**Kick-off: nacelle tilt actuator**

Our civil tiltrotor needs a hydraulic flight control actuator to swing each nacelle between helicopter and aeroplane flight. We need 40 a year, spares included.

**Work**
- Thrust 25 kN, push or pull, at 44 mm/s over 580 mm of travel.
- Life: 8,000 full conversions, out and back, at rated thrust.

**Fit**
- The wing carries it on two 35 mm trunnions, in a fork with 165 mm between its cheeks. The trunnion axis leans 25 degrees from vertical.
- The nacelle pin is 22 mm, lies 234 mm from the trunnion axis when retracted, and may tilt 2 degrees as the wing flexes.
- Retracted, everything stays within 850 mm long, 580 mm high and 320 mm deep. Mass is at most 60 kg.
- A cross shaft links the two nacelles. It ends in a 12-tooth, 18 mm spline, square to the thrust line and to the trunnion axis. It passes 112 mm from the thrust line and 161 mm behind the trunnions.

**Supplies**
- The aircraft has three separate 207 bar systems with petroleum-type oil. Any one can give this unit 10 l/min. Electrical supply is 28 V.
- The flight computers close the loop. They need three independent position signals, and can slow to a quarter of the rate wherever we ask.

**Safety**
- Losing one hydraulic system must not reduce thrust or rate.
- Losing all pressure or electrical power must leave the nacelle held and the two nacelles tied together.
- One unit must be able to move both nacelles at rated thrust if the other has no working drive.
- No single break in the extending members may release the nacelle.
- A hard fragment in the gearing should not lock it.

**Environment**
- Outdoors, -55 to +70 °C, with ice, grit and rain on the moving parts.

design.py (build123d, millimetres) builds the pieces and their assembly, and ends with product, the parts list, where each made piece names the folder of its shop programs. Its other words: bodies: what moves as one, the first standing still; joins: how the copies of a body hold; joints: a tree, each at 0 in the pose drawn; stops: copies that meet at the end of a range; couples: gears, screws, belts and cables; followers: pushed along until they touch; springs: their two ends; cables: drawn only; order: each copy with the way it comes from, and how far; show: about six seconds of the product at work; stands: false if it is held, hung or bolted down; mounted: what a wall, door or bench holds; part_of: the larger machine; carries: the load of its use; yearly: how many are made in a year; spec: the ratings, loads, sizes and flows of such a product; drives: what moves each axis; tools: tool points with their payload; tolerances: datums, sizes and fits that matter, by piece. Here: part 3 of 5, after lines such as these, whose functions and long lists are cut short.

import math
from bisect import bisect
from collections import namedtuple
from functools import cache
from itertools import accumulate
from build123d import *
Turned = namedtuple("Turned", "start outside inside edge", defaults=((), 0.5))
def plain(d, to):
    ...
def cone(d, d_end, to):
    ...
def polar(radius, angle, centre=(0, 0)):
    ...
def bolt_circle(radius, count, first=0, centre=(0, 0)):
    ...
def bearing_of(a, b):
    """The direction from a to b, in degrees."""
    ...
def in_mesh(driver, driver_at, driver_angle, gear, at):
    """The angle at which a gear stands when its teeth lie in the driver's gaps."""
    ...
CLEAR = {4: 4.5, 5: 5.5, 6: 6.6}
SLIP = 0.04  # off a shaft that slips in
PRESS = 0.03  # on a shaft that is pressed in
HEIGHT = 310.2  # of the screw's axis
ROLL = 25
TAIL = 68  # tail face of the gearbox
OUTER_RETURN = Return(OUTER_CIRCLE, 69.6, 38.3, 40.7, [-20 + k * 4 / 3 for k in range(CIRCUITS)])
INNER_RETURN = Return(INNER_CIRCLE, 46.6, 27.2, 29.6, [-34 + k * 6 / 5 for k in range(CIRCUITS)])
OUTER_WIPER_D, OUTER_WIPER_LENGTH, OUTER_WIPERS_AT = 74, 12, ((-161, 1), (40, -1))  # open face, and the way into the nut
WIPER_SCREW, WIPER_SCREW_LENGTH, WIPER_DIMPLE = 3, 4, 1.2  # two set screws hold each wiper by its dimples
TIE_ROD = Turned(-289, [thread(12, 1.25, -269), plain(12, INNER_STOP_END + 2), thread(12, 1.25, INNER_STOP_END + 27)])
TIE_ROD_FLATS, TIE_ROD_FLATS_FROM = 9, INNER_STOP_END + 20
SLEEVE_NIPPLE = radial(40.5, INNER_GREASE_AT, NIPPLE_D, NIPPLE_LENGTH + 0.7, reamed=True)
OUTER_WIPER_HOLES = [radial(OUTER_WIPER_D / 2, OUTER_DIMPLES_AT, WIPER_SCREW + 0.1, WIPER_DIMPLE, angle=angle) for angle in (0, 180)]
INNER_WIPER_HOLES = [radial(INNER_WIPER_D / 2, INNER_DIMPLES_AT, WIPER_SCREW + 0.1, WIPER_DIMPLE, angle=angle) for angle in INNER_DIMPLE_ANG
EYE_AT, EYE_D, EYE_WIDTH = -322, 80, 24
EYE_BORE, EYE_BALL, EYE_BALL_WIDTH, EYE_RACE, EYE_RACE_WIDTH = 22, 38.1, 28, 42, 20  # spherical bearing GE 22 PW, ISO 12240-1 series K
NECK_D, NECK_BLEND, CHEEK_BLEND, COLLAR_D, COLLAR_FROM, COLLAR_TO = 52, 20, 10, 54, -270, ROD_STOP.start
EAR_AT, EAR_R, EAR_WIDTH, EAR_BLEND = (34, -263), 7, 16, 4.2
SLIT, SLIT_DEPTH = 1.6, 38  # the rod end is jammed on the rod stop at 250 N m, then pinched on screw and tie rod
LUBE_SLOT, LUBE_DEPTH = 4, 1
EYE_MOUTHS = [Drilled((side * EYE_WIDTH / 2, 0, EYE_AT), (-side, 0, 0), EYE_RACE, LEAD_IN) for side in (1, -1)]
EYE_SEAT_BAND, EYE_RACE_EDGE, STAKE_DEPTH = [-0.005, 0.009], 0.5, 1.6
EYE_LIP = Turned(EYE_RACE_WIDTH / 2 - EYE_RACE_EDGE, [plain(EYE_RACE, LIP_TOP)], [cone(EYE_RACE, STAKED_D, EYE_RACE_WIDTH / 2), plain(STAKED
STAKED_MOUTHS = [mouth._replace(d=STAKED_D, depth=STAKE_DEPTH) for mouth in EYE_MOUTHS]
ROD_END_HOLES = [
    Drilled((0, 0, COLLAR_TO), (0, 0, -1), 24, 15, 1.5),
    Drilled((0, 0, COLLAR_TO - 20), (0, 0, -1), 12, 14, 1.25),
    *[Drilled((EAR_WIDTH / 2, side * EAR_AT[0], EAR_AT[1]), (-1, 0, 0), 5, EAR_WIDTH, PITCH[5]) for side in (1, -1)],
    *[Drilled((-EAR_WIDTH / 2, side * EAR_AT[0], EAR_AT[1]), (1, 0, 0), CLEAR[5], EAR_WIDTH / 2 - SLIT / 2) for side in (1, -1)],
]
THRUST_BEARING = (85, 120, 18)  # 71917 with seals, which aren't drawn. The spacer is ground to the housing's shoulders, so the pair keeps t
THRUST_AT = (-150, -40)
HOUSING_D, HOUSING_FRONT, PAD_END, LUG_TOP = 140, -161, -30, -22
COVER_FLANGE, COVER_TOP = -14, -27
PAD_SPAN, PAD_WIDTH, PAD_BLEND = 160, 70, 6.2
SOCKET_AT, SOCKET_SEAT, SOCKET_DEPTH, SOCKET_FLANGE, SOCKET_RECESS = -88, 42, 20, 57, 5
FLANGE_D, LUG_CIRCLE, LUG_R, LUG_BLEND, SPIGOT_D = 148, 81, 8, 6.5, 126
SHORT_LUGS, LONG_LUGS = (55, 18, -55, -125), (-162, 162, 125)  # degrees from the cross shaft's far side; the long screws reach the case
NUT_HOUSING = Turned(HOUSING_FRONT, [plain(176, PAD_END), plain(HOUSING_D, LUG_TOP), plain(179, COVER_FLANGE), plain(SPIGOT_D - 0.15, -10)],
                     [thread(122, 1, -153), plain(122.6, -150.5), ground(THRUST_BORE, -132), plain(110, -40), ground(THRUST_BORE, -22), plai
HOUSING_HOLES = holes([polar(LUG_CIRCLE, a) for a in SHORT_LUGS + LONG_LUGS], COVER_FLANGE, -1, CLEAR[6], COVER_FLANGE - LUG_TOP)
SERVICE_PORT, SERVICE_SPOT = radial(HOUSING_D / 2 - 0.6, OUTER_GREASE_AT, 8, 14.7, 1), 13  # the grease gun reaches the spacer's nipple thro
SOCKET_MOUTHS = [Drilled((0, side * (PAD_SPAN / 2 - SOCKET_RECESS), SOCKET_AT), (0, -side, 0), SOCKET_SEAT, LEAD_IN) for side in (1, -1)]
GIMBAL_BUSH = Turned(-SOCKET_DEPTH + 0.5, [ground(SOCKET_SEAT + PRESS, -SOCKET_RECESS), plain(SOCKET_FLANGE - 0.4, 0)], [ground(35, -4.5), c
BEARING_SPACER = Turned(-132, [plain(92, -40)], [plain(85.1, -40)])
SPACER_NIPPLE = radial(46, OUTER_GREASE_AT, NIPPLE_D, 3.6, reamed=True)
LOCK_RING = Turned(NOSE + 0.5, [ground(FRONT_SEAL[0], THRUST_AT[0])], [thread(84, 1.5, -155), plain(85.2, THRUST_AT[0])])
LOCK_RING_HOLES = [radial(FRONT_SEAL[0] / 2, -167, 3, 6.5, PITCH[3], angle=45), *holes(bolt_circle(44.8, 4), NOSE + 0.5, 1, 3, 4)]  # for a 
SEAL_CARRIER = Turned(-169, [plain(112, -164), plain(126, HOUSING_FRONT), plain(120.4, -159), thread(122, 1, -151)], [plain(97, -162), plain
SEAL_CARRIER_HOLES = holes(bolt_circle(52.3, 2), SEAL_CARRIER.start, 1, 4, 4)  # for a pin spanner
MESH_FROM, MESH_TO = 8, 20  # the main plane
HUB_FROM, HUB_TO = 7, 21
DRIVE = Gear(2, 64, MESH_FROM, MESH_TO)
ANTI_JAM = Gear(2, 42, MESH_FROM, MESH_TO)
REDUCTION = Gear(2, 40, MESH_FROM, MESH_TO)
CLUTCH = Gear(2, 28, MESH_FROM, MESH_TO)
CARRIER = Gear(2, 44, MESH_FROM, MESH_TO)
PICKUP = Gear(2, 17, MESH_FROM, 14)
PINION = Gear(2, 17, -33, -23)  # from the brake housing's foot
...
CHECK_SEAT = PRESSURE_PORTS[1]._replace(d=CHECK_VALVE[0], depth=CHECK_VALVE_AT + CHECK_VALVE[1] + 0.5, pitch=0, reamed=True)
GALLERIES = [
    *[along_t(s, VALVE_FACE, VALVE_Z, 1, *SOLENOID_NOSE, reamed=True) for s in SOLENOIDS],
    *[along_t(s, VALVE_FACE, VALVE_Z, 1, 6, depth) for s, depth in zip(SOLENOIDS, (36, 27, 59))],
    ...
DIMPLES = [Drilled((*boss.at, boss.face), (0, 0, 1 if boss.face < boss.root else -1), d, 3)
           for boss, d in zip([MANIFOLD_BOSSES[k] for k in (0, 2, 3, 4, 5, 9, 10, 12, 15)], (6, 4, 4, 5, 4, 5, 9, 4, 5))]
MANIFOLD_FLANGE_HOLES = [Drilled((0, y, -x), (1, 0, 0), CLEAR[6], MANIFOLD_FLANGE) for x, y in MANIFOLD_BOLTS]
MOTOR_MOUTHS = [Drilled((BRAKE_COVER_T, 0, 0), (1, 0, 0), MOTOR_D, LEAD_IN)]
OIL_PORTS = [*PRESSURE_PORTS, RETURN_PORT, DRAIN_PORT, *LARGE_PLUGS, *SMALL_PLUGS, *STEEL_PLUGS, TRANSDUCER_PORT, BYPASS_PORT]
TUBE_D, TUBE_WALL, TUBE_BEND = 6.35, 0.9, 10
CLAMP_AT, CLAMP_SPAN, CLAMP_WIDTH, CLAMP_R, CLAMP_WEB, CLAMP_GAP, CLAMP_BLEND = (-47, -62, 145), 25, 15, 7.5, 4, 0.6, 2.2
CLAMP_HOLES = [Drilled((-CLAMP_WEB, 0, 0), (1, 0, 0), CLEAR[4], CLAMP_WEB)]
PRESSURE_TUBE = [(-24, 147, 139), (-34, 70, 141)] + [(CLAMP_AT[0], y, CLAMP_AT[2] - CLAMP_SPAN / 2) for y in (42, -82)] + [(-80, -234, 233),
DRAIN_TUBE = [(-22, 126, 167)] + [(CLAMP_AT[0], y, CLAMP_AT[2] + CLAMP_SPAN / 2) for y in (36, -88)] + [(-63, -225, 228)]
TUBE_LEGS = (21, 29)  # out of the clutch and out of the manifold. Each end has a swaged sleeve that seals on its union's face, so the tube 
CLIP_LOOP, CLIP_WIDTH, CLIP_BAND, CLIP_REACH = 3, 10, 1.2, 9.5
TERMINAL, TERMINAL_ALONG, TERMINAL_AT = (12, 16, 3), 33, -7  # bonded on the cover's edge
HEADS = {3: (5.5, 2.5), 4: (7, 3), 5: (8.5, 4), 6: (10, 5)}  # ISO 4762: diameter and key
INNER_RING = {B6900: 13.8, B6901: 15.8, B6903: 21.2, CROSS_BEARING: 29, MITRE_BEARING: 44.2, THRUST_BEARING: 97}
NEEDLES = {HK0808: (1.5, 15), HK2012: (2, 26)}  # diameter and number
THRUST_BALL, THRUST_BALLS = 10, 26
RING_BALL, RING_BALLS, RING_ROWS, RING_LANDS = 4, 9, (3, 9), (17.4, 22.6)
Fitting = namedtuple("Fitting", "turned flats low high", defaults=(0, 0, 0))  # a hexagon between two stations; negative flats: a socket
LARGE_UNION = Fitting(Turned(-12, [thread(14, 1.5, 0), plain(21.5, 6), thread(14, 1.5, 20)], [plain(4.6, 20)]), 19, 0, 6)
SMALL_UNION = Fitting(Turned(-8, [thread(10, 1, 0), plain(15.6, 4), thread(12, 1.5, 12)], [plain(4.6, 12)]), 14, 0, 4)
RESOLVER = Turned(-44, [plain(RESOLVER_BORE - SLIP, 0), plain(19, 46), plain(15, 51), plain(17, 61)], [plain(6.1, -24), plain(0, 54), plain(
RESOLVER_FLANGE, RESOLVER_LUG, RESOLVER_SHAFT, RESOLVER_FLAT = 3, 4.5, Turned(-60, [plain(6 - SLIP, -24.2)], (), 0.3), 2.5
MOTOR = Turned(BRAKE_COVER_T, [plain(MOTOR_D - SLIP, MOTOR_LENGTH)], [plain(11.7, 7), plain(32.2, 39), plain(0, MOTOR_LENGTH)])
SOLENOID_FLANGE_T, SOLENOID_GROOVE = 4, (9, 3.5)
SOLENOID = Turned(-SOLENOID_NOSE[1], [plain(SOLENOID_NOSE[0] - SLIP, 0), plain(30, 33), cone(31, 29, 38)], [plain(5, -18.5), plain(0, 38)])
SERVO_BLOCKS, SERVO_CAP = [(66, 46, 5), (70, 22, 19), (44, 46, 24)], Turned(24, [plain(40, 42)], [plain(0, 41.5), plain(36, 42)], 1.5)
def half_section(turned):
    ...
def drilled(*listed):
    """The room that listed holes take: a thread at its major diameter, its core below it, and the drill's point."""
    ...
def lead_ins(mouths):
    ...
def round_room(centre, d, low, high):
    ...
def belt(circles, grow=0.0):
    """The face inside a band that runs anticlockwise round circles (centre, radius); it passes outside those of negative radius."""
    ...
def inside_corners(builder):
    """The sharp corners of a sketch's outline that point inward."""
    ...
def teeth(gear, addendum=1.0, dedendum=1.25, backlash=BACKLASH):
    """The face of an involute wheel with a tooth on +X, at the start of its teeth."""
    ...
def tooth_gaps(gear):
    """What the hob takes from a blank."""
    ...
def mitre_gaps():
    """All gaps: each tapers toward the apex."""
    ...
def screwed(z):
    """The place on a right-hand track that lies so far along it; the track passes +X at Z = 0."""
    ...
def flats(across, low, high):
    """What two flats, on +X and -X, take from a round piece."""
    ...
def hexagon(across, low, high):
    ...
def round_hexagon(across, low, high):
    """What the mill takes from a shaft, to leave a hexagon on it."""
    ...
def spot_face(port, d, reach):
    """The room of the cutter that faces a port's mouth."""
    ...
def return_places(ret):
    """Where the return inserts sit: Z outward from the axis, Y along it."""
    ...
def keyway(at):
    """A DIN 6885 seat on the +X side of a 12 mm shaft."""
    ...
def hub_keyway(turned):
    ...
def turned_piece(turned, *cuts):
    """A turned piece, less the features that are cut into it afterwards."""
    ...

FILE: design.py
def make_tie_rod():
    return turned_piece(TIE_ROD, flats(TIE_ROD_FLATS, TIE_ROD_FLATS_FROM, TIE_ROD.outside[-1].to))


def rod_end_section():
    """The half section of the turned blank: a ball, a neck and the bead that the ears are milled from."""
    with BuildSketch() as section:
        with Locations((0, EYE_AT)):
            Circle(EYE_D / 2)
            Rectangle(NECK_D, COLLAR_TO - EYE_AT, align=(Align.CENTER, Align.MIN))
        fillet(inside_corners(section), NECK_BLEND)
        with Locations((0, EAR_AT[1])):
            SlotCenterToCenter(2 * EAR_AT[0], 2 * EAR_R)
        fillet(inside_corners(section), EAR_R)
        split(bisect_by=Plane.YZ)
    return Plane.XZ * section.sketch


def rod_end_blank():
    """As machined, before the bearing is staked in."""
    with BuildPart() as rod_end:
        revolve(rod_end_section(), Axis.Z)
        with BuildSketch(Plane.XZ):  # the eye's two faces run out into the collar
            with Locations(*[(side * (EYE_WIDTH / 2 + COLLAR_D / 2), COLLAR_FROM) for side in (1, -1)]):
                RectangleRounded(COLLAR_D, 2 * EYE_D, CHEEK_BLEND, align=(Align.CENTER, Align.MAX))
        extrude(amount=EYE_D, both=True, mode=Mode.SUBTRACT)
        with BuildSketch(Plane.XY.offset(COLLAR_TO)):  # round collar between the ears
            Rectangle(2 * EYE_D, 2 * EYE_D)
            Circle(COLLAR_D / 2, mode=Mode.SUBTRACT)
            Rectangle(EAR_WIDTH, 2 * EYE_D, mode=Mode.SUBTRACT)
            fillet([v for v in vertices() if Vector(v).length < COLLAR_D], EAR_BLEND)
        extrude(amount=-3 * EAR_R, mode=Mode.SUBTRACT)
        with BuildSketch(Plane.YZ):
            with Locations((0, EYE_AT)):
                Circle(EYE_RACE / 2)
        extrude(amount=EYE_WIDTH, both=True, mode=Mode.SUBTRACT)
        for side in (1, -1):
            with BuildSketch(Plane.YZ.offset(side * EYE_WIDTH / 2)):  # grease slots
                with Locations((0, EYE_AT)):
                    Rectangle(EYE_D + 2, LUBE_SLOT)
            extrude(amount=-side * LUBE_DEPTH, mode=Mode.SUBTRACT)
        with Locations((0, 0, COLLAR_TO)):  # the slit that the pinch screws close
            Box(SLIT, 2 * EYE_D, 2 * SLIT_DEPTH, mode=Mode.SUBTRACT)
        add(drilled(*ROD_END_HOLES) + lead_ins(EYE_MOUTHS), mode=Mode.SUBTRACT)
    return rod_end.part


def make_rod_end():
    with BuildPart() as rod_end:
        add(rod_end_blank())
        with Locations(*[Plane((0, 0, EYE_AT), z_dir=mouth.along) for mouth in EYE_MOUTHS]):
            add(turned_piece(EYE_LIP))
        add(lead_ins(STAKED_MOUTHS), mode=Mode.SUBTRACT)
    return rod_end.part


# ================================================================== nut housing


def make_nut_housing():
    with BuildPart() as housing:
        with BuildSketch(Plane.XY.offset(HOUSING_FRONT)) as barrel:
            Circle(HOUSING_D / 2)
            Rectangle(PAD_WIDTH, PAD_SPAN)
            fillet(inside_corners(barrel), PAD_BLEND)
        extrude(amount=LUG_TOP - HOUSING_FRONT)
        with BuildSketch(Plane.XY.offset(LUG_TOP)) as flange:
            Circle(FLANGE_D / 2)
            for angle in SHORT_LUGS + LONG_LUGS:
                with Locations(polar(LUG_CIRCLE - LUG_R, angle)):
                    SlotCenterToCenter(2 * LUG_R, 2 * LUG_R, rotation=angle)
            fillet(inside_corners(flange), LUG_BLEND)
        extrude(amount=NUT_HOUSING.outside[-1].to - LUG_TOP)
        revolve(half_section(NUT_HOUSING), Axis.Z, mode=Mode.INTERSECT)
        with Locations(*SOCKETS):
            CounterBoreHole(SOCKET_SEAT / 2, SOCKET_FLANGE / 2, SOCKET_RECESS, SOCKET_DEPTH)
        add(spot_face(SERVICE_PORT, SERVICE_SPOT, 1), mode=Mode.SUBTRACT)
        add(drilled(*HOUSING_HOLES, SERVICE_PORT) + lead_ins(SOCKET_MOUTHS), mode=Mode.SUBTRACT)
    return housing.part


SOCKETS = [Pos(0, side * PAD_SPAN / 2, SOCKET_AT) * Rot(-90 * side, 0, 0) for side in (1, -1)]


def make_gimbal_bush():
    return turned_piece(GIMBAL_BUSH)


def make_bearing_spacer():
    return turned_piece(BEARING_SPACER, drilled(SPACER_NIPPLE))


def make_lock_ring():
    return turned_piece(LOCK_RING, drilled(*LOCK_RING_HOLES))


def make_seal_carrier():
    return turned_piece(SEAL_CARRIER, drilled(*SEAL_CARRIER_HOLES))


# ================================================================== gearbox


def domed(centre, r, low, high):
    """A cast boss along Z; its end at high is round."""
    boss = round_room(centre, 2 * r, min(low, high), max(low, high))
    return boss.fillet(r - 1, [boss.edges().filter_by(GeomType.CIRCLE).sort_by(Axis.Z)[-1 if high > low else 0]])


def tapered(centre, r, end):
    """A cast boss on the parting face that runs out into the wall."""
    rings = [Wire.make_circle(radius, Plane((*at, z))) for at, radius, z in ((centre, r - 0.2, RIM_PAD_TOP), (end, TAPER_TIP, TAPER_END))]
    return Solid.extrude(belt([(centre, r), (end, r - 1)]), (0, 0, RIM_PAD_TOP)) + Solid.make_loft(rings, ruled=True)


def tub(circles, grow, top, edge):
    """A solid block round these circles, from the parting face up to a rounded edge."""
    body = Solid.extrude(belt(circles, grow), (0, 0, top))
    return body.fillet(edge, body.edges().group_by(Axis.Z)[-1])


@cache
def gear_case_casting():
    with BuildPart() as case:
        for circles, top in ((CASE_RIM, CASE_STEP), (CASE_DEEP, TAIL)):
            add(tub(circles, 0, top, CASE_EDGE))
        add([domed(at, 11, CASE_STEP - 10, CASE_STEP + 11) for at in AXLES_AT[:2]])
        for angle, start, end in CASE_RIBS:
            with BuildSketch(Plane.XZ.rotated((0, 0, angle))):
                Polygon((start, STEP_FLOOR), (end, STEP_FLOOR), (end, CASE_STEP + 1), (start, CASE_STEP + RIB_HEIGHT), align=None)
            extrude(amount=RIB_WIDTH / 2, both=True)
        add([domed(at, WALL_RIB_R, TAIL - CASE_EDGE, WALL_RIB_FROM) for at in WALL_RIBS])
        for at, d in ((SIGHT_AT, SIGHT_BOSS), (OIL_PLUG_AT, OIL_PLUG_BOSS), *[(at, CLIP_BOSS) for at in CLIPS_AT]):
            with BuildSketch(Plane(at, z_dir=(1, 0, 0))):
                Circle(d / 2)
            extrude(amount=12)
        with BuildSketch(Plane(FILLER_AT, x_dir=(1, 0, 0), z_dir=(0, -1, 0))):
            Circle(FILLER_BOSS / 2)
            Rectangle(FILLER_BOSS, FILLER_AT[2], align=(Align.CENTER, Align.MAX))
        extrude(amount=15)
        add([domed(at, BOSS_R, 0, BOSS_LENGTH) for at in RIM_SCREWS + DOWELS + LONG_BOLTS[2:]])
        extrude(belt(RIM_PAD), RIM_PAD_TOP, dir=(0, 0, 1))
        add([tapered(*boss) for boss in TAPERED_BOSSES])
        for circles, floor in ((CASE_RIM, STEP_FLOOR), (CASE_DEEP, CASE_FLOOR)):
            bosses = [round_room(at, 2 * BOSS_R - 1, 0, TAIL) for at in RIM_SCREWS + DOWELS + LONG_BOLTS]  # inside, they run up to the floor
            add(tub(circles, -WALL, floor, FLOOR_BLEND) - bosses, mode=Mode.SUBTRACT)
        add([round_room(at, d, low, CASE_FLOOR + 1) for at, d, low in ((AXIS, 106, CASE_PADS), (BACKUP_AT, 84, CASE_PADS), (CHIP_AT, 26, CASE_PADS),
            (brake_bolts(BACKUP_AT)[-1], 13, CASE_PADS), (SUN_AT, 34, SUN_BEARINGS_AT[1]), (IDLER_AT, 22, STEP_FLOOR))])
        add([round_room(at, 11, CASE_PADS, CASE_FLOOR + 1) for centre in RESOLVERS_AT for at in resolver_bolts(centre)])
        add([round_room(at, SHOULDER, AXLE_FACE, STEP_FLOOR + 1) for at in AXLES_AT])
        add([round_room(at, d - 4, low - 1, high + 1) for at, d, low, high in CASE_SEATS[1:4]], mode=Mode.SUBTRACT)  # cored
    return case.part


def dowel_slot():
    with BuildSketch() as slot:
        with Locations(DOWELS[1]):
            SlotOverall(*DOWEL_SLOT, rotation=bearing_of(*DOWELS))
    return slot.sketch


def make_gear_case():
    with BuildPart() as case:
        add(gear_case_casting())
        add([round_room(*seat) for seat in CASE_SEATS], mode=Mode.SUBTRACT)
        with BuildSketch(Plane(SIGHT_AT, z_dir=(-1, 0, 0))):  # spot face
            Circle(SIGHT_BOSS / 2 + SPOT_OVER)
        extrude(amount=BOSS_R, mode=Mode.SUBTRACT)
        add(drilled(*CASE_JOINT_HOLES, *CASE_TAIL_HOLES, *CASE_SIDE_HOLES), mode=Mode.SUBTRACT)
        extrude(dowel_slot(), DOWEL_DEPTH, dir=(0, 0, 1), mode=Mode.SUBTRACT)
        add(lead_ins(CASE_MOUTHS), mode=Mode.SUBTRACT)
        with Locations(*[Pos(hole.at) * Rot(180, 0, 0) for hole in CASE_FOOT_HOLES]):
            add(countersunk(5, CASE_STEP - STEP_FLOOR), mode=Mode.SUBTRACT)
    return case.part


def countersunk(d, depth):
    """The room of an ISO 10642 screw, below its head's face."""
    r, head = CLEAR[d] / 2, 1.12 * d
    return Solid.revolve(Face(Wire.make_polygon([(0, 0, 0), (head, 0, 0), (r, 0, r - head), (r, 0, -depth), (0, 0, -depth)])), 360, Axis.Z)


def make_gear_cover():
    with BuildPart() as cover:
        with BuildSketch():
            add([belt(CASE_RIM), belt(RIM_PAD)])
            with Locations(*RIM_SCREWS, *DOWELS):
                Circle(BOSS_R)
            with Locations(*LONG_BOLTS):
                Circle(LUG_R)
            offset(amount=RIM_BLEND)  # out and in again rounds the inside corners
            offset(amount=-RIM_BLEND)
        extrude(amount=COVER_FLANGE)
        with BuildSketch(Plane.XY.offset(COVER_FLANGE)):  # raised pads, scalloped round the screws' heads and the nut housing
            add(belt(COVER_PAD))
            add(belt(CASE_RIM, -0.5), mode=Mode.INTERSECT)
            Circle(FLANGE_D / 2 + 3, mode=Mode.SUBTRACT)
            with Locations(*SHORT_BOLTS):
                Circle(LUG_R + 3, mode=Mode.SUBTRACT)
            with Locations(*RIM_SCREWS, *DOWELS):
                Circle(BOSS_R + 0.5, mode=Mode.SUBTRACT)
            with Locations(CLUTCH_AT):
                Circle(COVER_LOBE_R)
        extrude(amount=COVER_TOP - COVER_FLANGE)
        extrude(belt(COVER_SUMP), COVER_SUMP_DEPTH, dir=(0, 0, -1), mode=Mode.SUBTRACT)
        add([round_room(at, 2 * r, -depth, 0) for at, r, depth in COVER_POCKETS] + [round_room(AXIS, COVER_BORE, COVER_FLANGE, 0)], mode=Mode.SUBTRACT)
        add([round_room(*seat) for seat in COVER_SEATS], mode=Mode.SUBTRACT)
        add(drilled(*COVER_JOINT_HOLES, *COVER_TOP_HOLES) + lead_ins(COVER_MOUTHS), mode=Mode.SUBTRACT)
    return cover.part


def make_drive_gear():
    return turned_piece(DRIVE_GEAR, tooth_gaps(DRIVE), drilled(*DRIVE_GEAR_HOLES))

def thin_web_gear(turned, gear, rim):
    """A gear on two bearings, turned out on both faces between hub and rim."""
    with BuildPart() as wheel:
        revolve(half_section(turned), Axis.Z)
        for face, way in ((MESH_FROM, 1), (MESH_TO, -1)):
            with BuildSketch(Plane.XY.offset(face)):
                Circle(rim / 2)
                Circle(turned.outside[0].d / 2 + 1, mode=Mode.SUBTRACT)
            extrude(amount=way * (MESH_TO - MESH_FROM - THIN_WEB) / 2, mode=Mode.SUBTRACT)
        fillet(wheel.edges().filter_by_position(Axis.Z, MESH_FROM + 2, MESH_TO - 2).filter_by(GeomType.CIRCLE).filter_by(lambda edge: edge.radius > B6901[1] / 2 + 1), WEB_BLEND)
        add(tooth_gaps(gear), mode=Mode.SUBTRACT)
    return wheel.part


def make_anti_jam_gear():
    return thin_web_gear(ANTI_JAM_GEAR, ANTI_JAM, ANTI_JAM_RIM)


def make_reduction_gear():
    return thin_web_gear(REDUCTION_GEAR, REDUCTION, REDUCTION_RIM)


def make_carrier_gear():
    return turned_piece(CARRIER_GEAR, tooth_gaps(CARRIER), drilled(*CARRIER_HOLES))


def make_planet():
    return turned_piece(PLANET_GEAR, tooth_gaps(PLANET))


def annulus_room():
    """Inside the ring gear: a wheel whose teeth are its gaps."""
    return teeth(ANNULUS, 1.25, 0.9, -BACKLASH)


def make_ring_gear():
    with BuildPart() as ring:
        revolve(half_section(RING_GEAR), Axis.Z)
        extrude(annulus_room(), ANNULUS.end - ANNULUS.start, dir=(0, 0, 1), mode=Mode.SUBTRACT)
        add(tooth_gaps(RING), mode=Mode.SUBTRACT)
        add(drilled(*RING_GEAR_HOLES), mode=Mode.SUBTRACT)
    return ring.part


def make_ring_hub():
    return turned_piece(RING_HUB, [Pos(hole.at) * Rot(180, 0, 0) * countersunk(4, hole.depth) for hole in RING_HUB_HOLES])


def make_sun_shaft():
    return turned_piece(SUN_SHAFT, tooth_gaps(SUN), keyway(SUN_KEY_AT))


def make_sun_spacer():
    return turned_piece(SUN_SPACER)


def make_input_gear():
    return turned_piece(INPUT_GEAR, tooth_gaps(INPUT), hub_keyway(INPUT_GEAR))


def make_clutch_gear():
    return turned_piece(CLUTCH_GEAR, tooth_gaps(CLUTCH), hub_keyway(CLUTCH_GEAR))


def make_gear_axle():
    return turned_piece(GEAR_AXLE)


def make_pickup_pinion():
    return turned_piece(PICKUP_PINION, tooth_gaps(PICKUP), drilled(*PICKUP_HOLES))


# ================================================================== angle gearbox and clutch


@cache
def pear():
    with BuildSketch() as outline:
        add(belt(PEAR))
        for at in PEAR_SCREWS + PEAR_DOWELS:
            centre = PEAR[at[1] > SENSOR_AT[1]][0]
            with Locations(polar(-PEAR_LUG, bearing_of(centre, at), at)):
                SlotCenterToCenter(2 * PEAR_LUG, 2 * PEAR_LUG, rotation=bearing_of(centre, at))
        for dowel, screw in zip(PEAR_DOWELS, (PEAR_SCREWS[0], PEAR_SCREWS[-1])):
            add(belt([(dowel, PEAR_LUG), (screw, PEAR_LUG)]))
        offset(amount=PEAR_BLEND)  # out and in again rounds the inside corners
        offset(amount=-PEAR_BLEND)
    return outline.sketch


def make_angle_housing():
    with BuildPart() as housing:
        with BuildSketch(Plane.XY.offset(ANGLE_BACK)) as body:
            add(belt([(AXIS, ANGLE_HALF - 1), (SENSOR_AT, ANGLE_BODY_R - 1)]))
            with Locations((ANGLE_FOOT, 0)):
                Rectangle(ANGLE_TAIL - ANGLE_FOOT, 2 * ANGLE_HALF, align=(Align.MIN, Align.CENTER))
            fillet(inside_corners(body), 8.5)
        extrude(amount=ANGLE_FLANGE - ANGLE_BACK)
        extrude(Pos(0, 0, ANGLE_FLANGE) * pear(), ANGLE_JOINT - ANGLE_FLANGE, dir=(0, 0, 1))
        with BuildSketch(Plane.YZ.offset(ANGLE_FOOT)):  # pilot in the gear case
            Circle((ANGLE_PILOT - SLIP) / 2)
        extrude(amount=ANGLE_BORES[0][1] - ANGLE_FOOT)
        extrude(Pos(0, 0, ANGLE_FLOOR) * belt([(AXIS, ANGLE_ROOM_R), (SENSOR_AT, ANGLE_ROOM_R)]), ANGLE_JOINT - ANGLE_FLOOR, dir=(0, 0, 1), mode=Mode.SUBTRACT)
        add(round_room(AXIS, REGISTER_D, REGISTER_FLOOR, ANGLE_JOINT), mode=Mode.SUBTRACT)
        add([Plane.YZ.location * round_room(AXIS, *bore) for bore in ANGLE_BORES], mode=Mode.SUBTRACT)
        add(spot_face(ANGLE_PORTS[0], ANGLE_SPOT, 3), mode=Mode.SUBTRACT)
        add(drilled(*ANGLE_JOINT_HOLES, *ANGLE_BACK_HOLES, *ANGLE_FOOT_HOLES, *ANGLE_TAIL_HOLES, ANGLE_PORTS[0]), mode=Mode.SUBTRACT)
        add(lead_ins(ANGLE_MOUTHS), mode=Mode.SUBTRACT)
    return housing.part


PORT_BORE = Turned(CROSS_BEARING_AT, [plain(CROSS_BEARING[1] - PRESS, 35), plain(CROSS_SEAL[1], PORT_BOSS_TOP)], (), 0)
PORT_FUNNEL = Turned(PORT_FLOOR, [cone(PORT_RECESS + 4, PORT_MOUTH, ANGLE_FACE)], (), 0)


def make_angle_cover():
    with BuildPart() as cover:
        extrude(Pos(0, 0, ANGLE_JOINT) * pear(), ANGLE_FACE - ANGLE_JOINT, dir=(0, 0, 1))
        add(round_room(AXIS, REGISTER_D - 0.1, REGISTER_FLOOR + 0.2, ANGLE_JOINT))
        add(round_room(AXIS, 2 * ANGLE_ROOM_R - 0.6, ANGLE_FLANGE - 2, ANGLE_JOINT))
        add(round_room(AXIS, 46, CROSS_BEARING_AT + 0.2, ANGLE_FLANGE))
        revolve(half_section(PORT_FUNNEL), Axis.Z, mode=Mode.SUBTRACT)
        add(round_room(AXIS, PORT_BOSS_D, PORT_FLOOR, PORT_BOSS_TOP))
        revolve(half_section(PORT_BORE), Axis.Z, mode=Mode.SUBTRACT)
        add(drilled(*ANGLE_COVER_HOLES) + lead_ins(ANGLE_COVER_MOUTHS), mode=Mode.SUBTRACT)
    return cover.part


def make_mitre_pinion():
    return turned_piece(MITRE_PINION, mitre_gaps(), drilled(*MITRE_PINION_HOLES))


def spline_outline():
    step = 360 / SPLINE_TEETH
    return [polar(d / 2, step * (k + share)) for k in range(SPLINE_TEETH) for d, share in ((SPLINE_MINOR, -0.34), (SPLINE_MAJOR, -0.16), (SPLINE_MAJOR, 0.16), (SPLINE_MINOR, 0.34))]


def make_mitre_gear():
    with BuildPart() as gear:
        revolve(half_section(MITRE_GEAR), Axis.Z)
        add(mitre_gaps(), mode=Mode.SUBTRACT)
        add(tooth_gaps(SENSOR), mode=Mode.SUBTRACT)
        with BuildSketch(Plane.XY.offset(SPLINE_FROM)):
            Polygon(*spline_outline(), align=None)
        extrude(amount=MITRE_GEAR.outside[-1].to - SPLINE_FROM, mode=Mode.SUBTRACT)
    return gear.part


def make_sensor_gear():
    return turned_piece(SENSOR_GEAR, tooth_gaps(SENSOR), drilled(*SENSOR_HOLES))


def make_clutch_shaft():
    return turned_piece(CLUTCH_SHAFT, keyway(CLUTCH_KEY_AT), round_hexagon(HEXAGON, CLUTCH_HUB_FROM, CLUTCH_HUB_TO))


def make_clutch_hub():
    return turned_piece(CLUTCH_HUB, tooth_gaps(SPLINE), hexagon(HEXAGON + HEXAGON_PLAY, SPLINE.start, SPLINE.end))


def make_brake_hub():
    return turned_piece(BRAKE_HUB, tooth_gaps(SPLINE), hexagon(BRAKE_HEXAGON + HEXAGON_PLAY, SPLINE.start, SPLINE.end))


def make_steel_disc():
    with BuildPart() as disc:
        with BuildSketch():
            Circle(STEEL_DISC_D / 2)
            Circle(STEEL_DISC_BORE / 2, mode=Mode.SUBTRACT)
            for at in DISC_PINS:
                with Locations(polar(DISC_PIN, bearing_of(AXIS, at), at)):
                    SlotCenterToCenter(2 * DISC_PIN, DISC_PIN + DISC_PLAY, rotation=bearing_of(AXIS, at), mode=Mode.SUBTRACT)
        extrude(amount=DISC)
    return disc.part


def spline_room():
    """Inside a friction disc: a wheel whose teeth are its gaps."""
    return teeth(SPLINE._replace(start=0), 1.2, 0.85, -2 * BACKLASH)


def make_friction_disc():
    with BuildPart() as disc:
        with BuildSketch():
            Circle(FRICTION_DISC_D / 2)
            add(spline_room(), mode=Mode.SUBTRACT)
            with PolarLocations(FRICTION_DISC_D / 2, OIL_SLOTS):
                SlotOverall(2 * OIL_SLOT_DEPTH, OIL_SLOT, mode=Mode.SUBTRACT)
        extrude(amount=DISC)
    return disc.part


def make_pressure_plate():
    return turned_piece(PRESSURE_PLATE)


def make_thrust_pad():
    return turned_piece(THRUST_PAD, drilled(*THRUST_PAD_HOLES))


def make_clutch_piston():
    return turned_piece(CLUTCH_PISTON, drilled(*CLUTCH_PISTON_HOLES))


CLUTCH_SPOTS = [Plane((*polar(CLUTCH_PORT_R, angle), z), z_dir=polar(1, angle)) for z, angle in CLUTCH_PORTS]


def make_clutch_cylinder():
    with BuildPart() as cylinder:
        revolve(half_section(CLUTCH_CYLINDER), Axis.Z)
        with BuildSketch():
            RectangleRounded(CLUTCH_FLANGE, CLUTCH_FLANGE, CLUTCH_CORNER)
        extrude(amount=CLUTCH_CYLINDER.outside[-1].to, mode=Mode.INTERSECT)
        with BuildSketch(*CLUTCH_SPOTS):
            Circle(CLUTCH_SPOT / 2)
        extrude(amount=3, mode=Mode.SUBTRACT)
        add(drilled(*CLUTCH_HOLES), mode=Mode.SUBTRACT)
    return cylinder.part


def make_clutch_cap():
    return turned_piece(CLUTCH_CAP, round_hexagon(CAP_HEXAGON, CAP_TOP, CLUTCH_CAP.outside[-1].to))


def coil(spring):
    return turned_piece(Turned(0, [plain(spring.outer, spring.fitted)], [plain(spring.outer - 2 * spring.wire, spring.fitted)], 0))


def make_clutch_spring():
    return coil(CLUTCH_SPRING)


# ================================================================== drives


@cache
def drive_outline():
    """Brake housing and manifold flange: round about the motor, with a lobe for the release gallery."""
    with BuildSketch() as outline:
        Circle(BRAKE_R)
        RectangleRounded(LOBE_WIDTH, LOBE_END, LOBE_CORNER, align=(Align.CENTER, Align.MAX))
        fillet(inside_corners(outline), LOBE_BLEND)
    return outline.sketch


def make_brake_housing():
    with BuildPart() as housing:
        extrude(drive_outline(), BRAKE_LENGTH, dir=(0, 0, 1))
        add(round_room(AXIS, BRAKE_PILOT - SLIP, -BRAKE_SPIGOT, 0))
        add([round_room(AXIS, *bore) for bore in BRAKE_BORES], mode=Mode.SUBTRACT)
        for side in (1, -1):  # windows in which the foot screws' heads lie
            with BuildSketch(Plane.YZ.offset(side * WINDOW_CORNER)):
                with Locations(*[(way * (WINDOW_CORNER + 12), (WINDOW_FROM + WINDOW_TO) / 2) for way in (1, -1)]):
                    RectangleRounded(24, WINDOW_TO - WINDOW_FROM, WINDOW_R)
            extrude(amount=side * BRAKE_R, mode=Mode.SUBTRACT)
        with BuildSketch(Plane.YZ.offset(LOBE_WINDOW_FLOOR)):
            with Locations((LOBE_WINDOW_AT, (WINDOW_FROM + WINDOW_TO) / 2)):
                RectangleRounded(LOBE_WINDOW, WINDOW_TO - WINDOW_FROM, WINDOW_R)
        extrude(amount=LOBE_WIDTH, mode=Mode.SUBTRACT)
        add([spot_face(port, d, BRAKE_SPOT_REACH) for port, d in BRAKE_SPOTS], mode=Mode.SUBTRACT)
        add([round_room(at, KEY_WAY_D, WINDOW_FROM, BRAKE_LENGTH) for at in brake_bolts(AXIS, 0)], mode=Mode.SUBTRACT)
        add(round_room(RELEASE_PORT, RELEASE_SEAL[0] + 2 * RELEASE_SEAL[1], BRAKE_LENGTH - 0.8 * RELEASE_SEAL[1], BRAKE_LENGTH), mode=Mode.SUBTRACT)
        add(drilled(*BRAKE_TOP_HOLES, *BRAKE_SIDE_HOLES) + lead_ins(BRAKE_MOUTHS), mode=Mode.SUBTRACT)
    return housing.part


def make_brake_piston():
    return turned_piece(BRAKE_PISTON, [round_room(at, SPRING_POCKET, SPRING_SEAT, BRAKE_LENGTH) for at in SPRINGS_AT])


def make_brake_spring():
    return coil(BRAKE_SPRING)


@cache
def brake_cover_outline():
    with BuildSketch() as outline:
        Circle(BRAKE_COVER_D / 2)
        for angle in BRAKE_COVER_ANGLES:
            with Locations(polar(BRAKE_COVER_CIRCLE - BRAKE_COVER_LUG, angle)):
                SlotCenterToCenter(2 * BRAKE_COVER_LUG, 2 * BRAKE_COVER_LUG, rotation=angle)
        offset(amount=BRAKE_COVER_BLEND)  # out and in again rounds the inside corners
        offset(amount=-BRAKE_COVER_BLEND)
    return outline.sketch


def make_brake_cover():
    with BuildPart() as cover:
        revolve(half_section(BRAKE_COVER), Axis.Z)
        extrude(brake_cover_outline(), BRAKE_COVER_T, both=True, mode=Mode.INTERSECT)
        with Locations(*[hole.at for hole in BRAKE_COVER_HOLES]):
            add(countersunk(4, BRAKE_COVER_T), mode=Mode.SUBTRACT)
    return cover.part


def make_pinion_shaft():
    return turned_piece(PINION_SHAFT, tooth_gaps(PINION), round_hexagon(BRAKE_HEXAGON, BRAKE_HUB_FROM, BRAKE_HUB_TO), hexagon(HEXAGON + HEXAGON_PLAY, -BRAKE_SPIGOT, BRAKE_HUB_TO))


def make_data_plate():
    with BuildPart() as plate:
        with BuildSketch(Plane.XZ):
            with Locations((BRAKE_R, PLATE_FROM)):
                Rectangle(PLATE_THICK, BRAKE_LENGTH - 0.5 - PLATE_FROM, align=Align.MIN)
        revolve(axis=Axis.Z, revolution_arc=PLATE_ARC[1] - PLATE_ARC[0])
    return plate.part


def barrel_solid(barrel):
    r, flank = barrel.r, abs(barrel.root - barrel.z)
    way = 1 if barrel.root <= barrel.z else -1
    with BuildPart() as body:
        with BuildSketch(Plane((*barrel.a, barrel.z), x_dir=polar(way, bearing_of(barrel.a, barrel.b) + 90), z_dir=polar(1, bearing_of(barrel.a, barrel.b)))):
            if flank:
                with BuildLine():
                    ThreePointArc((r, 0), (0, r), (-r, 0))
                    Polyline((-r, 0), (-r, -flank), (r, -flank), (r, 0))
                make_face()
            else:
                Circle(r)
        extrude(amount=math.dist(barrel.a, barrel.b))
        rims = [e for e in body.edges() if e.geom_type == GeomType.CIRCLE or abs(e.tangent_at(0).Z) > 0.9]
        fillet(rims, barrel.edge)
    return body.part


def slab_solid(slab):
    with BuildPart() as body:
        with BuildSketch(Plane.XY.offset(slab.low)):
            Polygon(*slab.corners, align=None)
            fillet(vertices(), slab.corner)
        extrude(amount=slab.high - slab.low, dir=(0, 0, 1))
        fillet(body.edges().filter_by(Plane.XY), slab.edge)
    return body.part


def boss_solid(boss):
    body = round_room(boss.at, 2 * boss.r, *sorted((boss.face, boss.root)))
    return body.fillet(1, [body.edges().filter_by(GeomType.CIRCLE).sort_by(Axis.Z)[0 if boss.face < boss.root else -1]])


@cache
def manifold_casting():
    with BuildPart() as casting:
        extrude(Rot(0, 90, 0) * drive_outline(), MANIFOLD_FLANGE, dir=(1, 0, 0))
        for slab in MANIFOLD_SLABS:
            add(slab_solid(slab))
        for barrel in MANIFOLD_BARRELS:
            add(barrel_solid(barrel))
        add([boss_solid(boss) for boss in MANIFOLD_BOSSES])
    return casting.part


def cover_recess():
    """The brake's cover lies in the manifold's flange, and centres it."""
    return Rot(0, 90, 0) * Face(brake_cover_outline().face().outer_wire().offset_2d(RECESS_PLAY))


def make_manifold():
    with BuildPart() as manifold:
        add(manifold_casting())
        add(Rot(0, 90, 0) * round_room(AXIS, MOTOR_D, 0, MOTOR_LENGTH), mode=Mode.SUBTRACT)
        extrude(cover_recess(), BRAKE_COVER_T, dir=(1, 0, 0), mode=Mode.SUBTRACT)
        add([spot_face(port, SPOT_FACES[port.d], SPOT_REACH) for port in OIL_PORTS], mode=Mode.SUBTRACT)
        add(spot_face(FEED_START, FEED_SPOT, 2 * FEED_SPOT_DEPTH), mode=Mode.SUBTRACT)
        add(round_room(BRAKE_RETURN_BOSS.at, RETURN_WELL.d, BRAKE_RETURN_BOSS.face - RETURN_WELL.depth, BRAKE_RETURN_BOSS.face), mode=Mode.SUBTRACT)
        for group in (OIL_PORTS + [CONNECTOR_PORT] + SERVO_SCREWS + SOLENOID_SCREWS + DIMPLES + MANIFOLD_FLANGE_HOLES, PRESSED_PLUGS + FINE_PLUGS + CARTRIDGE_BORES + [CHECK_SEAT], GALLERIES):
            add(drilled(*group), mode=Mode.SUBTRACT)
        add(lead_ins(MOTOR_MOUTHS), mode=Mode.SUBTRACT)
    return manifold.part


# ================================================================== places

RAM = Pos(0, 0, HEIGHT) * Plane.YZ.location
ROLLED = RAM * Rot(0, 0, -ROLL)
OVER = Rot(180, 0, 0)


def axial(at, z=0, angle=0):
    return RAM * Pos(*at, z) * Rot(0, 0, angle)


def mouths(frames, listed):
    """A place on the mouth of each hole, with Z outward."""
    return [frame * Plane(hole.at, z_dir=-Vector(hole.along)).location for frame in frames for hole in listed]


def each(frames, *places):
    return [frame * place for frame in frames for place in places]


def heights(*stations):
    return [Pos(0, 0, z) for z in stations]


def spots(points, z):
    return [Pos(x, y, z) for x, y in points]


# Each gear stands with its teeth in the gaps of the one before it
ANTI_JAM_ANGLE = in_mesh(DRIVE, AXIS, 0, ANTI_JAM, ANTI_JAM_AT)
REDUCTION_ANGLE = in_mesh(ANTI_JAM, ANTI_JAM_AT, ANTI_JAM_ANGLE, REDUCTION, REDUCTION_AT)
IDLER_ANGLE = in_mesh(DRIVE, AXIS, 0, REDUCTION, IDLER_AT)
CARRIER_ANGLE = in_mesh(ANTI_JAM, ANTI_JAM_AT, ANTI_JAM_ANGLE, CARRIER, SUN_AT)
PLANETS_AT = bolt_circle(PLANET_CIRCLE, 3, CARRIER_ANGLE, SUN_AT)
PLANET_ANGLES = [in_mesh(SUN, SUN_AT, 0, PLANET, at) for at in PLANETS_AT]
RING_ANGLE = CARRIER_ANGLE + (PLANET_ANGLES[0] - CARRIER_ANGLE) * PLANET.teeth / ANNULUS.teeth
PICKUP_DRIVERS = [(DRIVE, AXIS, 0), (REDUCTION, IDLER_AT, IDLER_ANGLE), (CARRIER, SUN_AT, CARRIER_ANGLE)]

EYE = RAM * Pos(0, 0, EYE_AT) * Rot(0, -90, 0)
AXLES = [axial(at) for at in AXLES_AT]
AXLE_GEARS = [axial(at, 0, angle) for at, angle in zip(AXLES_AT, (ANTI_JAM_ANGLE, REDUCTION_ANGLE, IDLER_ANGLE))]
SUN_PLACE, CARRIER_PLACE, RING_PLACE = [axial(SUN_AT, 0, angle) for angle in (0, CARRIER_ANGLE, RING_ANGLE)]
PLANETS = [axial(at, 0, angle) for at, angle in zip(PLANETS_AT, PLANET_ANGLES)]
PICKUPS = [axial(at, 0, in_mesh(*driver, PICKUP, at)) for driver, at in zip(PICKUP_DRIVERS, RESOLVERS_AT)]
CLUTCH_SHAFT_PLACE = axial(CLUTCH_AT, 0, in_mesh(REDUCTION, REDUCTION_AT, REDUCTION_ANGLE, CLUTCH, CLUTCH_AT))
ANGLE_BOX = RAM * Plane((*CLUTCH_AT, CROSS_AT), x_dir=(0, 0, 1), z_dir=polar(1, 180 - ROLL)).location
SENSOR_PLACE = ANGLE_BOX * Pos(SENSOR_AT) * Rot(0, 0, in_mesh(SENSOR, AXIS, 0, SENSOR, SENSOR_AT))
CLUTCH_PLACE = axial(CLUTCH_AT, CROSS_AT, -ROLL)
MITRE_PLACE = axial(CLUTCH_AT, CROSS_AT, 180 - ROLL + 180 / MITRE_TEETH)
RESOLVERS = [axial(at, TAIL) for at in RESOLVERS_AT] + [ANGLE_BOX * Pos(*SENSOR_AT, ANGLE_BACK) * OVER]
RESOLVER_SHAFTS = each(PICKUPS, Pos(0, 0, TAIL)) + [SENSOR_PLACE * Pos(0, 0, ANGLE_BACK) * OVER]
GEAR_BEARINGS = each(AXLE_GEARS + [CARRIER_PLACE], *heights(HUB_FROM, HUB_TO - B6901[2]))
SHAFT_BEARINGS = [axial(SUN_AT, SUN_BEARINGS_AT[1]), *[axial(CLUTCH_AT, z) for z in CLUTCH_BEARINGS_AT]]
THRUST_BEARINGS = each([RAM], *heights(*THRUST_AT))

KEYS = [place * Pos(SHAFT / 2 - KEY_IN_SHAFT, 0, z) * Rot(0, 90, 0) for place, z in ((SUN_PLACE, SUN_KEY_AT), (CLUTCH_SHAFT_PLACE, CLUTCH_KEY_AT))]

# The primary drive comes first, the backup drive second
BRAKES = [axial(PRIMARY_AT, COVER_TOP, -ROLL) * Rot(0, 180, 0), axial(BACKUP_AT, TAIL, -ROLL)]
PINIONS = [BRAKES[0] * Rot(0, 0, 180 - ROLL - in_mesh(RING, SUN_AT, RING_ANGLE, PINION, PRIMARY_AT)), BRAKES[1] * Rot(0, 0, ROLL + in_mesh(INPUT, SUN_AT, 0, PINION, BACKUP_AT))]
DATA_PLATES = [BRAKES[0] * Rot(0, 0, PLATE_ARC[0]), BRAKES[1] * Rot(0, 0, 180 - PLATE_ARC[1])]
MOTORS, MOTOR_SHAFTS = [each(places, Pos(0, 0, BRAKE_LENGTH)) for places in (BRAKES, PINIONS)]
MANIFOLDS = each(MOTORS, Rot(0, -90, 0))
STEEL_LEVELS, FRICTION_LEVELS = heights(*range(0, STACK, 2 * DISC)), heights(*range(DISC, STACK, 2 * DISC))
STEEL_STACKS = each(BRAKES, Pos(0, 0, BRAKE_STACK_AT)) + [MITRE_PLACE * Pos(0, 0, CLUTCH_STACK_AT)]
FRICTION_STACKS = each(PINIONS, Pos(0, 0, BRAKE_STACK_AT)) + [CLUTCH_SHAFT_PLACE * Pos(0, 0, CROSS_AT + CLUTCH_STACK_AT)]
SOLENOID_PLACES = each(MANIFOLDS, *[Plane((*slant(s, VALVE_FACE), VALVE_Z), x_dir=polar(1, SLANT), z_dir=polar(-1, SLANT + 90)).location for s in SOLENOIDS])
SERVOS = each(MANIFOLDS, Pos(*slant(*SERVO_AT), SERVO_FACE) * Rot(0, 0, SLANT))
CONNECTORS = mouths(MANIFOLDS, [CONNECTOR_PORT])
UNIONS = mouths(MANIFOLDS, [*PRESSURE_PORTS, DRAIN_PORT, RETURN_PORT])
SHUTTLES = mouths(BRAKES, [SHUTTLE_PORT])
PORT_CAPS, CAP_NUTS, RETURN_CAPS, TUBE_UNIONS = [*UNIONS[:2], SHUTTLES[0]], [UNIONS[2], UNIONS[5]], UNIONS[3::4], [UNIONS[4], UNIONS[6]]
CLUTCH_UNIONS = [CLUTCH_PLACE * spot.location for spot in CLUTCH_SPOTS]
CLAMP_HALVES = each([RAM * Pos(CLAMP_AT)], Rot(0, 0, 0), Rot(0, 180, 0))
CLIPS = [RAM * Plane(at, x_dir=(0, 0, 1), z_dir=(-1, 0, 0)).location for at in CLIPS_AT]
TERMINAL_PLACE = RAM * Plane((*polar(TERMINAL_ALONG, NEAR_WALL + 90, polar(NEAR_SIDE[1][1], NEAR_WALL, RESOLVERS_AT[0])), TERMINAL_AT), x_dir=(0, 0, 1), z_dir=polar(1, NEAR_WALL)).location
SIGHT_GLASS_PLACE, OIL_PLUG_PLACE, FILLER_PLACE = mouths([RAM], CASE_SIDE_HOLES[:3])
CHIP_PLACE = axial(CHIP_AT, TAIL)


# ================================================================== tubes


def tube_corners(k):
    """The corners of the pressure tube (0) or the drain tube (1), from the clutch to the backup manifold."""
    ends = [[(RAM.inverse() * place * Pos(0, 0, union.turned.outside[-1].to + out)).position for out in (0, leg)]
            for place, union, leg in zip((CLUTCH_UNIONS[k], TUBE_UNIONS[k]), (SMALL_UNION, LARGE_UNION), TUBE_LEGS)]
    return [*ends[0], *map(Vector, (PRESSURE_TUBE, DRAIN_TUBE)[k]), *ends[1][::-1]]


def bent_tube(corners):
    with BuildPart() as tube:
        with BuildLine() as path:
            for a, b, c in zip(corners, corners[1:], corners[2:]):
                come, go = (b - a).normalized(), (c - b).normalized()
                half = math.radians(come.get_angle(go)) / 2
                start, end = b - come * TUBE_BEND * math.tan(half), b + go * TUBE_BEND * math.tan(half)
                Line(path.edges()[-1] @ 1 if path.line else a, start)
                TangentArc(start, end, tangent=come)
            Line(end, c)
        with BuildSketch(Plane(corners[0], z_dir=corners[1] - corners[0])):
            Circle(TUBE_D / 2)
            Circle(TUBE_D / 2 - TUBE_WALL, mode=Mode.SUBTRACT)
        sweep(path=path.line)
    return tube.part


def make_pressure_tube():
    return bent_tube(tube_corners(0))


def make_drain_tube():
    return bent_tube(tube_corners(1))


@cache
def make_tube_clamp():
    with BuildPart() as half:
        with BuildSketch(Plane.XZ) as section:
            Rectangle(2 * CLAMP_WEB, CLAMP_SPAN)
            with GridLocations(0, CLAMP_SPAN, 1, 2):
                Circle(CLAMP_R)
            fillet(inside_corners(section), CLAMP_BLEND)
            with GridLocations(0, CLAMP_SPAN, 1, 2):
                Circle(TUBE_D / 2, mode=Mode.SUBTRACT)
            split(bisect_by=Plane.YZ.offset(-CLAMP_GAP / 2), keep=Keep.BOTTOM)
        extrude(amount=CLAMP_WIDTH / 2, both=True)
        add(drilled(*CLAMP_HOLES), mode=Mode.SUBTRACT)
    return half.part


# ================================================================== bought pieces


def fitting(size):
    """A turned piece with a hexagon or a hexagon socket."""
    with BuildPart() as piece:
        revolve(half_section(size.turned), Axis.Z)
        if size.flats:
            with BuildSketch(Plane.XY.offset(size.low)):
                if size.flats > 0:
                    Circle(size.flats)
                RegularPolygon(abs(size.flats) / 2, 6, major_radius=False, mode=Mode.SUBTRACT if size.flats > 0 else Mode.ADD)
            extrude(amount=size.high - size.low, mode=Mode.SUBTRACT)
    return piece.part


def make_cap_screw(d, length):
    return fitting(Fitting(Turned(-length, [plain(d, 0), plain(HEADS[d][0], d)], (), 0.1 * d), -HEADS[d][1], 0.45 * d, d))


def make_countersunk_screw(d, length):
    return fitting(Fitting(Turned(-length, [plain(d, -0.62 * d), cone(d, 2.24 * d, 0)], (), 0.1 * d), -HEADS[d - 1][1], -0.45 * d, 0))


def make_set_screw(d, length):
    return fitting(Fitting(Turned(-length, [plain(d, 0)], (), 0.12 * d), -d / 2, -0.4 * length, 0))


def make_pin(d, length):
    return turned_piece(Turned(0, [plain(d, length)], (), 0.1 * d))


def make_ring(bore, outside, length, edge=0):
    return turned_piece(Turned(0, [plain(outside, length)], [plain(bore, length)], edge))


def make_o_ring(bore, cord):
    return Torus((bore + cord) / 2, cord / 2)


def o_ring(seal):
    """In its groove, beside the back-up ring."""
    return Pos(0, 0, (seal.start + groove_end(seal) - seal.back_up * BACK_UP) / 2) * make_o_ring(seal.root, seal.cord)


def back_up_ring(seal):
    """It is cut through, so that it springs into its groove; the scarf is drawn square."""
    with BuildPart() as ring:
        with BuildSketch(Plane.XY.offset(seal.start if seal.back_up < 0 else groove_end(seal) - BACK_UP)):
            Circle(seal.bore / 2)
            Circle(seal.root / 2, mode=Mode.SUBTRACT)
            Rectangle(seal.bore, BACK_UP_CUT, align=(Align.MIN, Align.CENTER), mode=Mode.SUBTRACT)
        extrude(amount=BACK_UP)
    return ring.part


def make_disc_springs():
    """The stack as fitted, cone against cone; its first disc stands on its inner edge."""
    bore, outside, thick = DISC_SPRING
    with BuildPart() as stack:
        with BuildSketch(Plane.XZ):
            for k in range(DISC_SPRINGS):
                low, high = (bore / 2, outside / 2)[::(-1) ** k]
                z, cone_height = k * DISC_SPRING_FITTED, DISC_SPRING_FITTED - thick
                corners = [(low, z - 0.02 * bool(k)), (high, z + cone_height), (high, z + cone_height + thick), (low, z + thick)]  # neighbours flatten where they touch
                Polygon(*corners[::(-1) ** k], align=None)
        revolve(axis=Axis.Z)
    return stack.part


def ring_raceways():
    return [Pos(0, 0, z) * Torus(sum(RING_LANDS) / 4, RING_BALL / 2 + 0.02, mode=Mode.PRIVATE) for z in RING_ROWS]


def make_ring_bearing_ring(bore, outside):
    return turned_piece(Turned(0, [plain(outside, B3001[2])], [plain(bore, B3001[2])], 0.3), ring_raceways())


def make_ring_bearing_balls():
    middle = sum(RING_LANDS) / 4
    with BuildPart() as balls:
        with BuildSketch(Plane.XY.offset(RING_ROWS[0] + 0.5)):  # the cage
            Circle(middle + 0.5)
            Circle(middle - 0.5, mode=Mode.SUBTRACT)
        extrude(amount=RING_ROWS[1] - RING_ROWS[0] - 1)
        with Locations(*[(0, 0, z) for z in RING_ROWS]):
            with PolarLocations(middle, RING_BALLS):
                Sphere(RING_BALL / 2)
    return balls.part


def make_inner_ring(size):
    return turned_piece(Turned(0, [plain(INNER_RING[size], size[2])], [plain(size[0], size[2])], 0.2))


def make_outer_ring(size):
    """With the balls and cage, which aren't drawn."""
    return turned_piece(Turned(0, [plain(size[1], size[2])], [plain(INNER_RING[size] + 0.1, size[2])], 0.3))


def raceway():
    return Pos(0, 0, THRUST_BEARING[2] / 2) * Torus(sum(THRUST_BEARING[:2]) / 4, THRUST_BALL / 2 + 0.03, mode=Mode.PRIVATE)


def make_thrust_inner_ring():
    bore, _, width = THRUST_BEARING
    return turned_piece(Turned(0, [plain(INNER_RING[THRUST_BEARING], width)], [plain(bore, width)]), raceway())


def make_thrust_outer_ring():
    bore, outside, width = THRUST_BEARING
    with BuildPart() as ring:
        revolve(half_section(Turned(0, [plain(outside, width)], [plain(bore + outside - INNER_RING[THRUST_BEARING], width)])), Axis.Z)
        with Locations((0, 0, width / 2)):
            with PolarLocations((bore + outside) / 4, THRUST_BALLS):
                Sphere(THRUST_BALL / 2)
    return ring.part


def make_needle_cup(size):
    (bore, outside, width), needle = size, NEEDLES[size][0]
    wall = (outside - bore) / 2 - needle
    with BuildPart() as cup:
        Cylinder(outside / 2, width)
        fillet(cup.edges().filter_by(GeomType.CIRCLE), 0.8 * wall)
        Cylinder(outside / 2 - wall, width - 2 * wall, mode=Mode.SUBTRACT)
        Cylinder(bore / 2 + 0.2 * needle, width, mode=Mode.SUBTRACT)  # the lips keep the cage in
    return Pos(0, 0, width / 2) * cup.part


def make_needles(size):
    (bore, outside, width), (needle, count) = size, NEEDLES[size]
    middle, room = (bore + needle) / 2, width - (outside - bore - 2 * needle)
    with BuildPart() as needles:
        Cylinder(middle + 0.25 * needle, room - 0.2)  # the cage
        Cylinder(middle - 0.2 * needle, room, mode=Mode.SUBTRACT)
        with PolarLocations(middle, count):
            Cylinder(needle / 2 - 0.01, room - 0.4 * needle - 0.6)
    return Pos(0, 0, width / 2) * needles.part


def make_clutch_bearing(low, high):
    """One washer, or the other with the needles and their cage, which aren't drawn."""
    return turned_piece(Turned(low, [plain(CLUTCH_BEARING[1], high)], [plain(CLUTCH_BEARING[0], high)], 0.15))


def make_shaft_seal(size):
    """Air side on Z = 0; the lip is drawn as it sits on the shaft."""
    r, h, w = size[0] / 2, (size[1] - size[0]) / 2, size[2]
    section = [(0.93, 0), (1, 0.1), (1, 0.9), (0.93, 1), (0.72, 1), (0.72, 0.28), (0.36, 0.28), (0.36, 0.56), (0.5, 0.6), (0.5, 0.8), (0.36, 0.95), (0.26, 0.95), (0, 0.72),
               (0.22, 0.28), (0.22, 0)]
    with BuildPart() as seal:
        with BuildSketch(Plane.XZ):
            Polygon(*[(r + a * h, b * w) for a, b in section], align=None)
        revolve(axis=Axis.Z)
    return seal.part


def make_circlip(clip):
    inner, across = clip.groove / 2, clip.gap / 2 + clip.wide / 2
    down = math.sqrt((inner + clip.lug - clip.hole) ** 2 - across**2)
    with BuildPart() as ring:
        with BuildSketch() as flat:
            with Locations((0, 0.2 * clip.back)):
                Circle(inner + 0.8 * clip.back)  # off centre: the ring thins toward its lugs
            with Locations((-across, -0.6 * inner), (across, -0.6 * inner)):
                Rectangle(clip.wide, inner + clip.lug, align=(Align.CENTER, Align.MAX))
            Circle(inner + clip.lug, mode=Mode.INTERSECT)
            Circle(inner, mode=Mode.SUBTRACT)
            Rectangle(clip.gap, inner + 2 * clip.lug, align=(Align.CENTER, Align.MAX), mode=Mode.SUBTRACT)
            fillet(flat.vertices(), 0.15 * clip.back)
            with Locations((-across, -down), (across, -down)):
                Circle(clip.hole / 2, mode=Mode.SUBTRACT)
        extrude(amount=clip.thick)
    return ring.part


def make_key():
    with BuildPart() as key:
        with BuildSketch():
            SlotOverall(KEY_LENGTH, KEY)
        extrude(amount=KEY)
        chamfer(key.edges().filter_by(Plane.XY), 0.2)
    return key.part


def make_eye_race():
    with BuildPart() as race:
        Cylinder(EYE_RACE / 2, EYE_RACE_WIDTH)
        chamfer(race.edges().filter_by(GeomType.CIRCLE), EYE_RACE_EDGE)
        Sphere(EYE_BALL / 2 + 0.03, mode=Mode.SUBTRACT)
    return race.part


def make_eye_ball():
    with BuildPart() as ball:
        Sphere(EYE_BALL / 2)
        Cylinder(EYE_BALL, EYE_BALL_WIDTH, mode=Mode.INTERSECT)
        Cylinder(EYE_BORE / 2, EYE_BALL, mode=Mode.SUBTRACT)
    return ball.part


def make_motor_case():
    with BuildPart() as case:
        revolve(half_section(MOTOR), Axis.Z)
        add(round_room((-MOTOR_PIN[1], MOTOR_PIN[0]), 4 - SLIP, MOTOR_LENGTH, MOTOR_LENGTH + 4))  # takes the torque
        add([round_room((-z, y), d, MOTOR_LENGTH - 6, MOTOR_LENGTH) for (y, z), d in zip(MOTOR_PORTS + MOTOR_DRAINS, (5, 5, 3, 3))], mode=Mode.SUBTRACT)
    return case.part


def make_solenoid_valve():
    with BuildPart() as valve:
        revolve(half_section(SOLENOID), Axis.Z)
        with BuildSketch():
            RectangleRounded(SOLENOID_FLANGE[0], SOLENOID_FLANGE[1] + 1, 3)
            with GridLocations(*SOLENOID_BOLTS, 2, 2):
                Circle(CLEAR[4] / 2, mode=Mode.SUBTRACT)
        extrude(amount=SOLENOID_FLANGE_T)
        for t in (INLET_T, TANK_T):
            with BuildSketch(Plane.XY.offset(VALVE_FACE - t)):
                Circle(SOLENOID_NOSE[0])
                Circle(SOLENOID_GROOVE[0] / 2, mode=Mode.SUBTRACT)
            extrude(amount=SOLENOID_GROOVE[1] / 2, both=True, mode=Mode.SUBTRACT)
            with Locations((0, 0, VALVE_FACE - t)):
                Cylinder(1.5, SOLENOID_NOSE[0], rotation=(0, 90, 0), mode=Mode.SUBTRACT)
    return valve.part


def make_servo_valve():
    with BuildPart() as valve:
        for length, width, height in SERVO_BLOCKS:  # foot, spool housing, first stage
            with BuildSketch():
                RectangleRounded(length, width, 4)
            extrude(amount=height)
        revolve(half_section(SERVO_CAP), Axis.Z)
        add([round_room(at, CLEAR[4], 0, SERVO_BLOCKS[0][2]) for at in grid(SERVO_BOLTS)] + [round_room(at, 5, 0, 8) for at in grid((SERVO_PORTS, SERVO_PORTS))], mode=Mode.SUBTRACT)
    return valve.part


def make_resolver_body():
    with BuildPart() as body:
        with BuildSketch():
            for at in resolver_bolts(AXIS):
                add(belt([(AXIS, 12), (at, RESOLVER_LUG)]))
            with Locations(*resolver_bolts(AXIS)):
                Circle(CLEAR[4] / 2, mode=Mode.SUBTRACT)
        extrude(amount=RESOLVER_FLANGE)
        revolve(half_section(RESOLVER), Axis.Z)
    return body.part


def make_resolver_shaft():
    return turned_piece(RESOLVER_SHAFT, Solid.make_box(2, 6, 14, Plane((RESOLVER_FLAT, -3, RESOLVER_SHAFT.start))))


def make_p_clip():
    loop = CLIP_LOOP / 2 + CLIP_BAND
    with BuildPart() as clip:
        with BuildSketch(Plane.XZ):
            with Locations((-CLIP_REACH, 0)):
                Rectangle(CLIP_REACH + CLIP_WIDTH / 2, 2 * CLIP_BAND, align=Align.MIN)
            with Locations((-CLIP_REACH, loop)):
                Circle(loop)
                Circle(CLIP_LOOP / 2, mode=Mode.SUBTRACT)
        extrude(amount=CLIP_WIDTH / 2, both=True)
        fillet(clip.edges().filter_by(Axis.Z).group_by(Axis.X)[-1], 0.4 * CLIP_WIDTH)
        Cylinder(CLEAR[4] / 2, CLIP_WIDTH, mode=Mode.SUBTRACT)
    return clip.part


def make_terminal_pad():
    return Box(*TERMINAL, align=(Align.CENTER, Align.CENTER, Align.MIN))


# ================================================================== assembly

OUTER_RETURNS, INNER_RETURNS = each([RAM], *return_places(OUTER_RETURN)), each([RAM], *return_places(INNER_RETURN))
OUTER_WIPERS = [RAM * screwed(z) * (OVER if way < 0 else Pos()) for z, way in OUTER_WIPERS_AT]
WIPER_SCREWS = each(mouths(OUTER_WIPERS, OUTER_WIPER_HOLES) + mouths([RAM], INNER_WIPER_HOLES), Pos(0, 0, WIPER_SCREW_LENGTH - WIPER_DIMPLE - 0.2))
NIPPLES, SERVICE_PLUG = mouths([ROLLED], [SPACER_NIPPLE]) + mouths([RAM], [SLEEVE_NIPPLE]), mouths([ROLLED], [SERVICE_PORT])[0]
GIMBAL_BUSHES = each([ROLLED], *SOCKETS)
PINCH_SCREWS = mouths([RAM], ROD_END_HOLES[-2:])
SHORT_SCREWS, LONG_SCREWS = [[axial(at, LUG_TOP) * OVER for at in bolts] for bolts in (SHORT_BOLTS, LONG_BOLTS)]
RIM_SCREW_PLACES = [axial(at, COVER_FLANGE) * OVER for at in RIM_SCREWS]
RESOLVER_SCREWS = each(RESOLVERS, *spots(resolver_bolts(AXIS), RESOLVER_FLANGE))
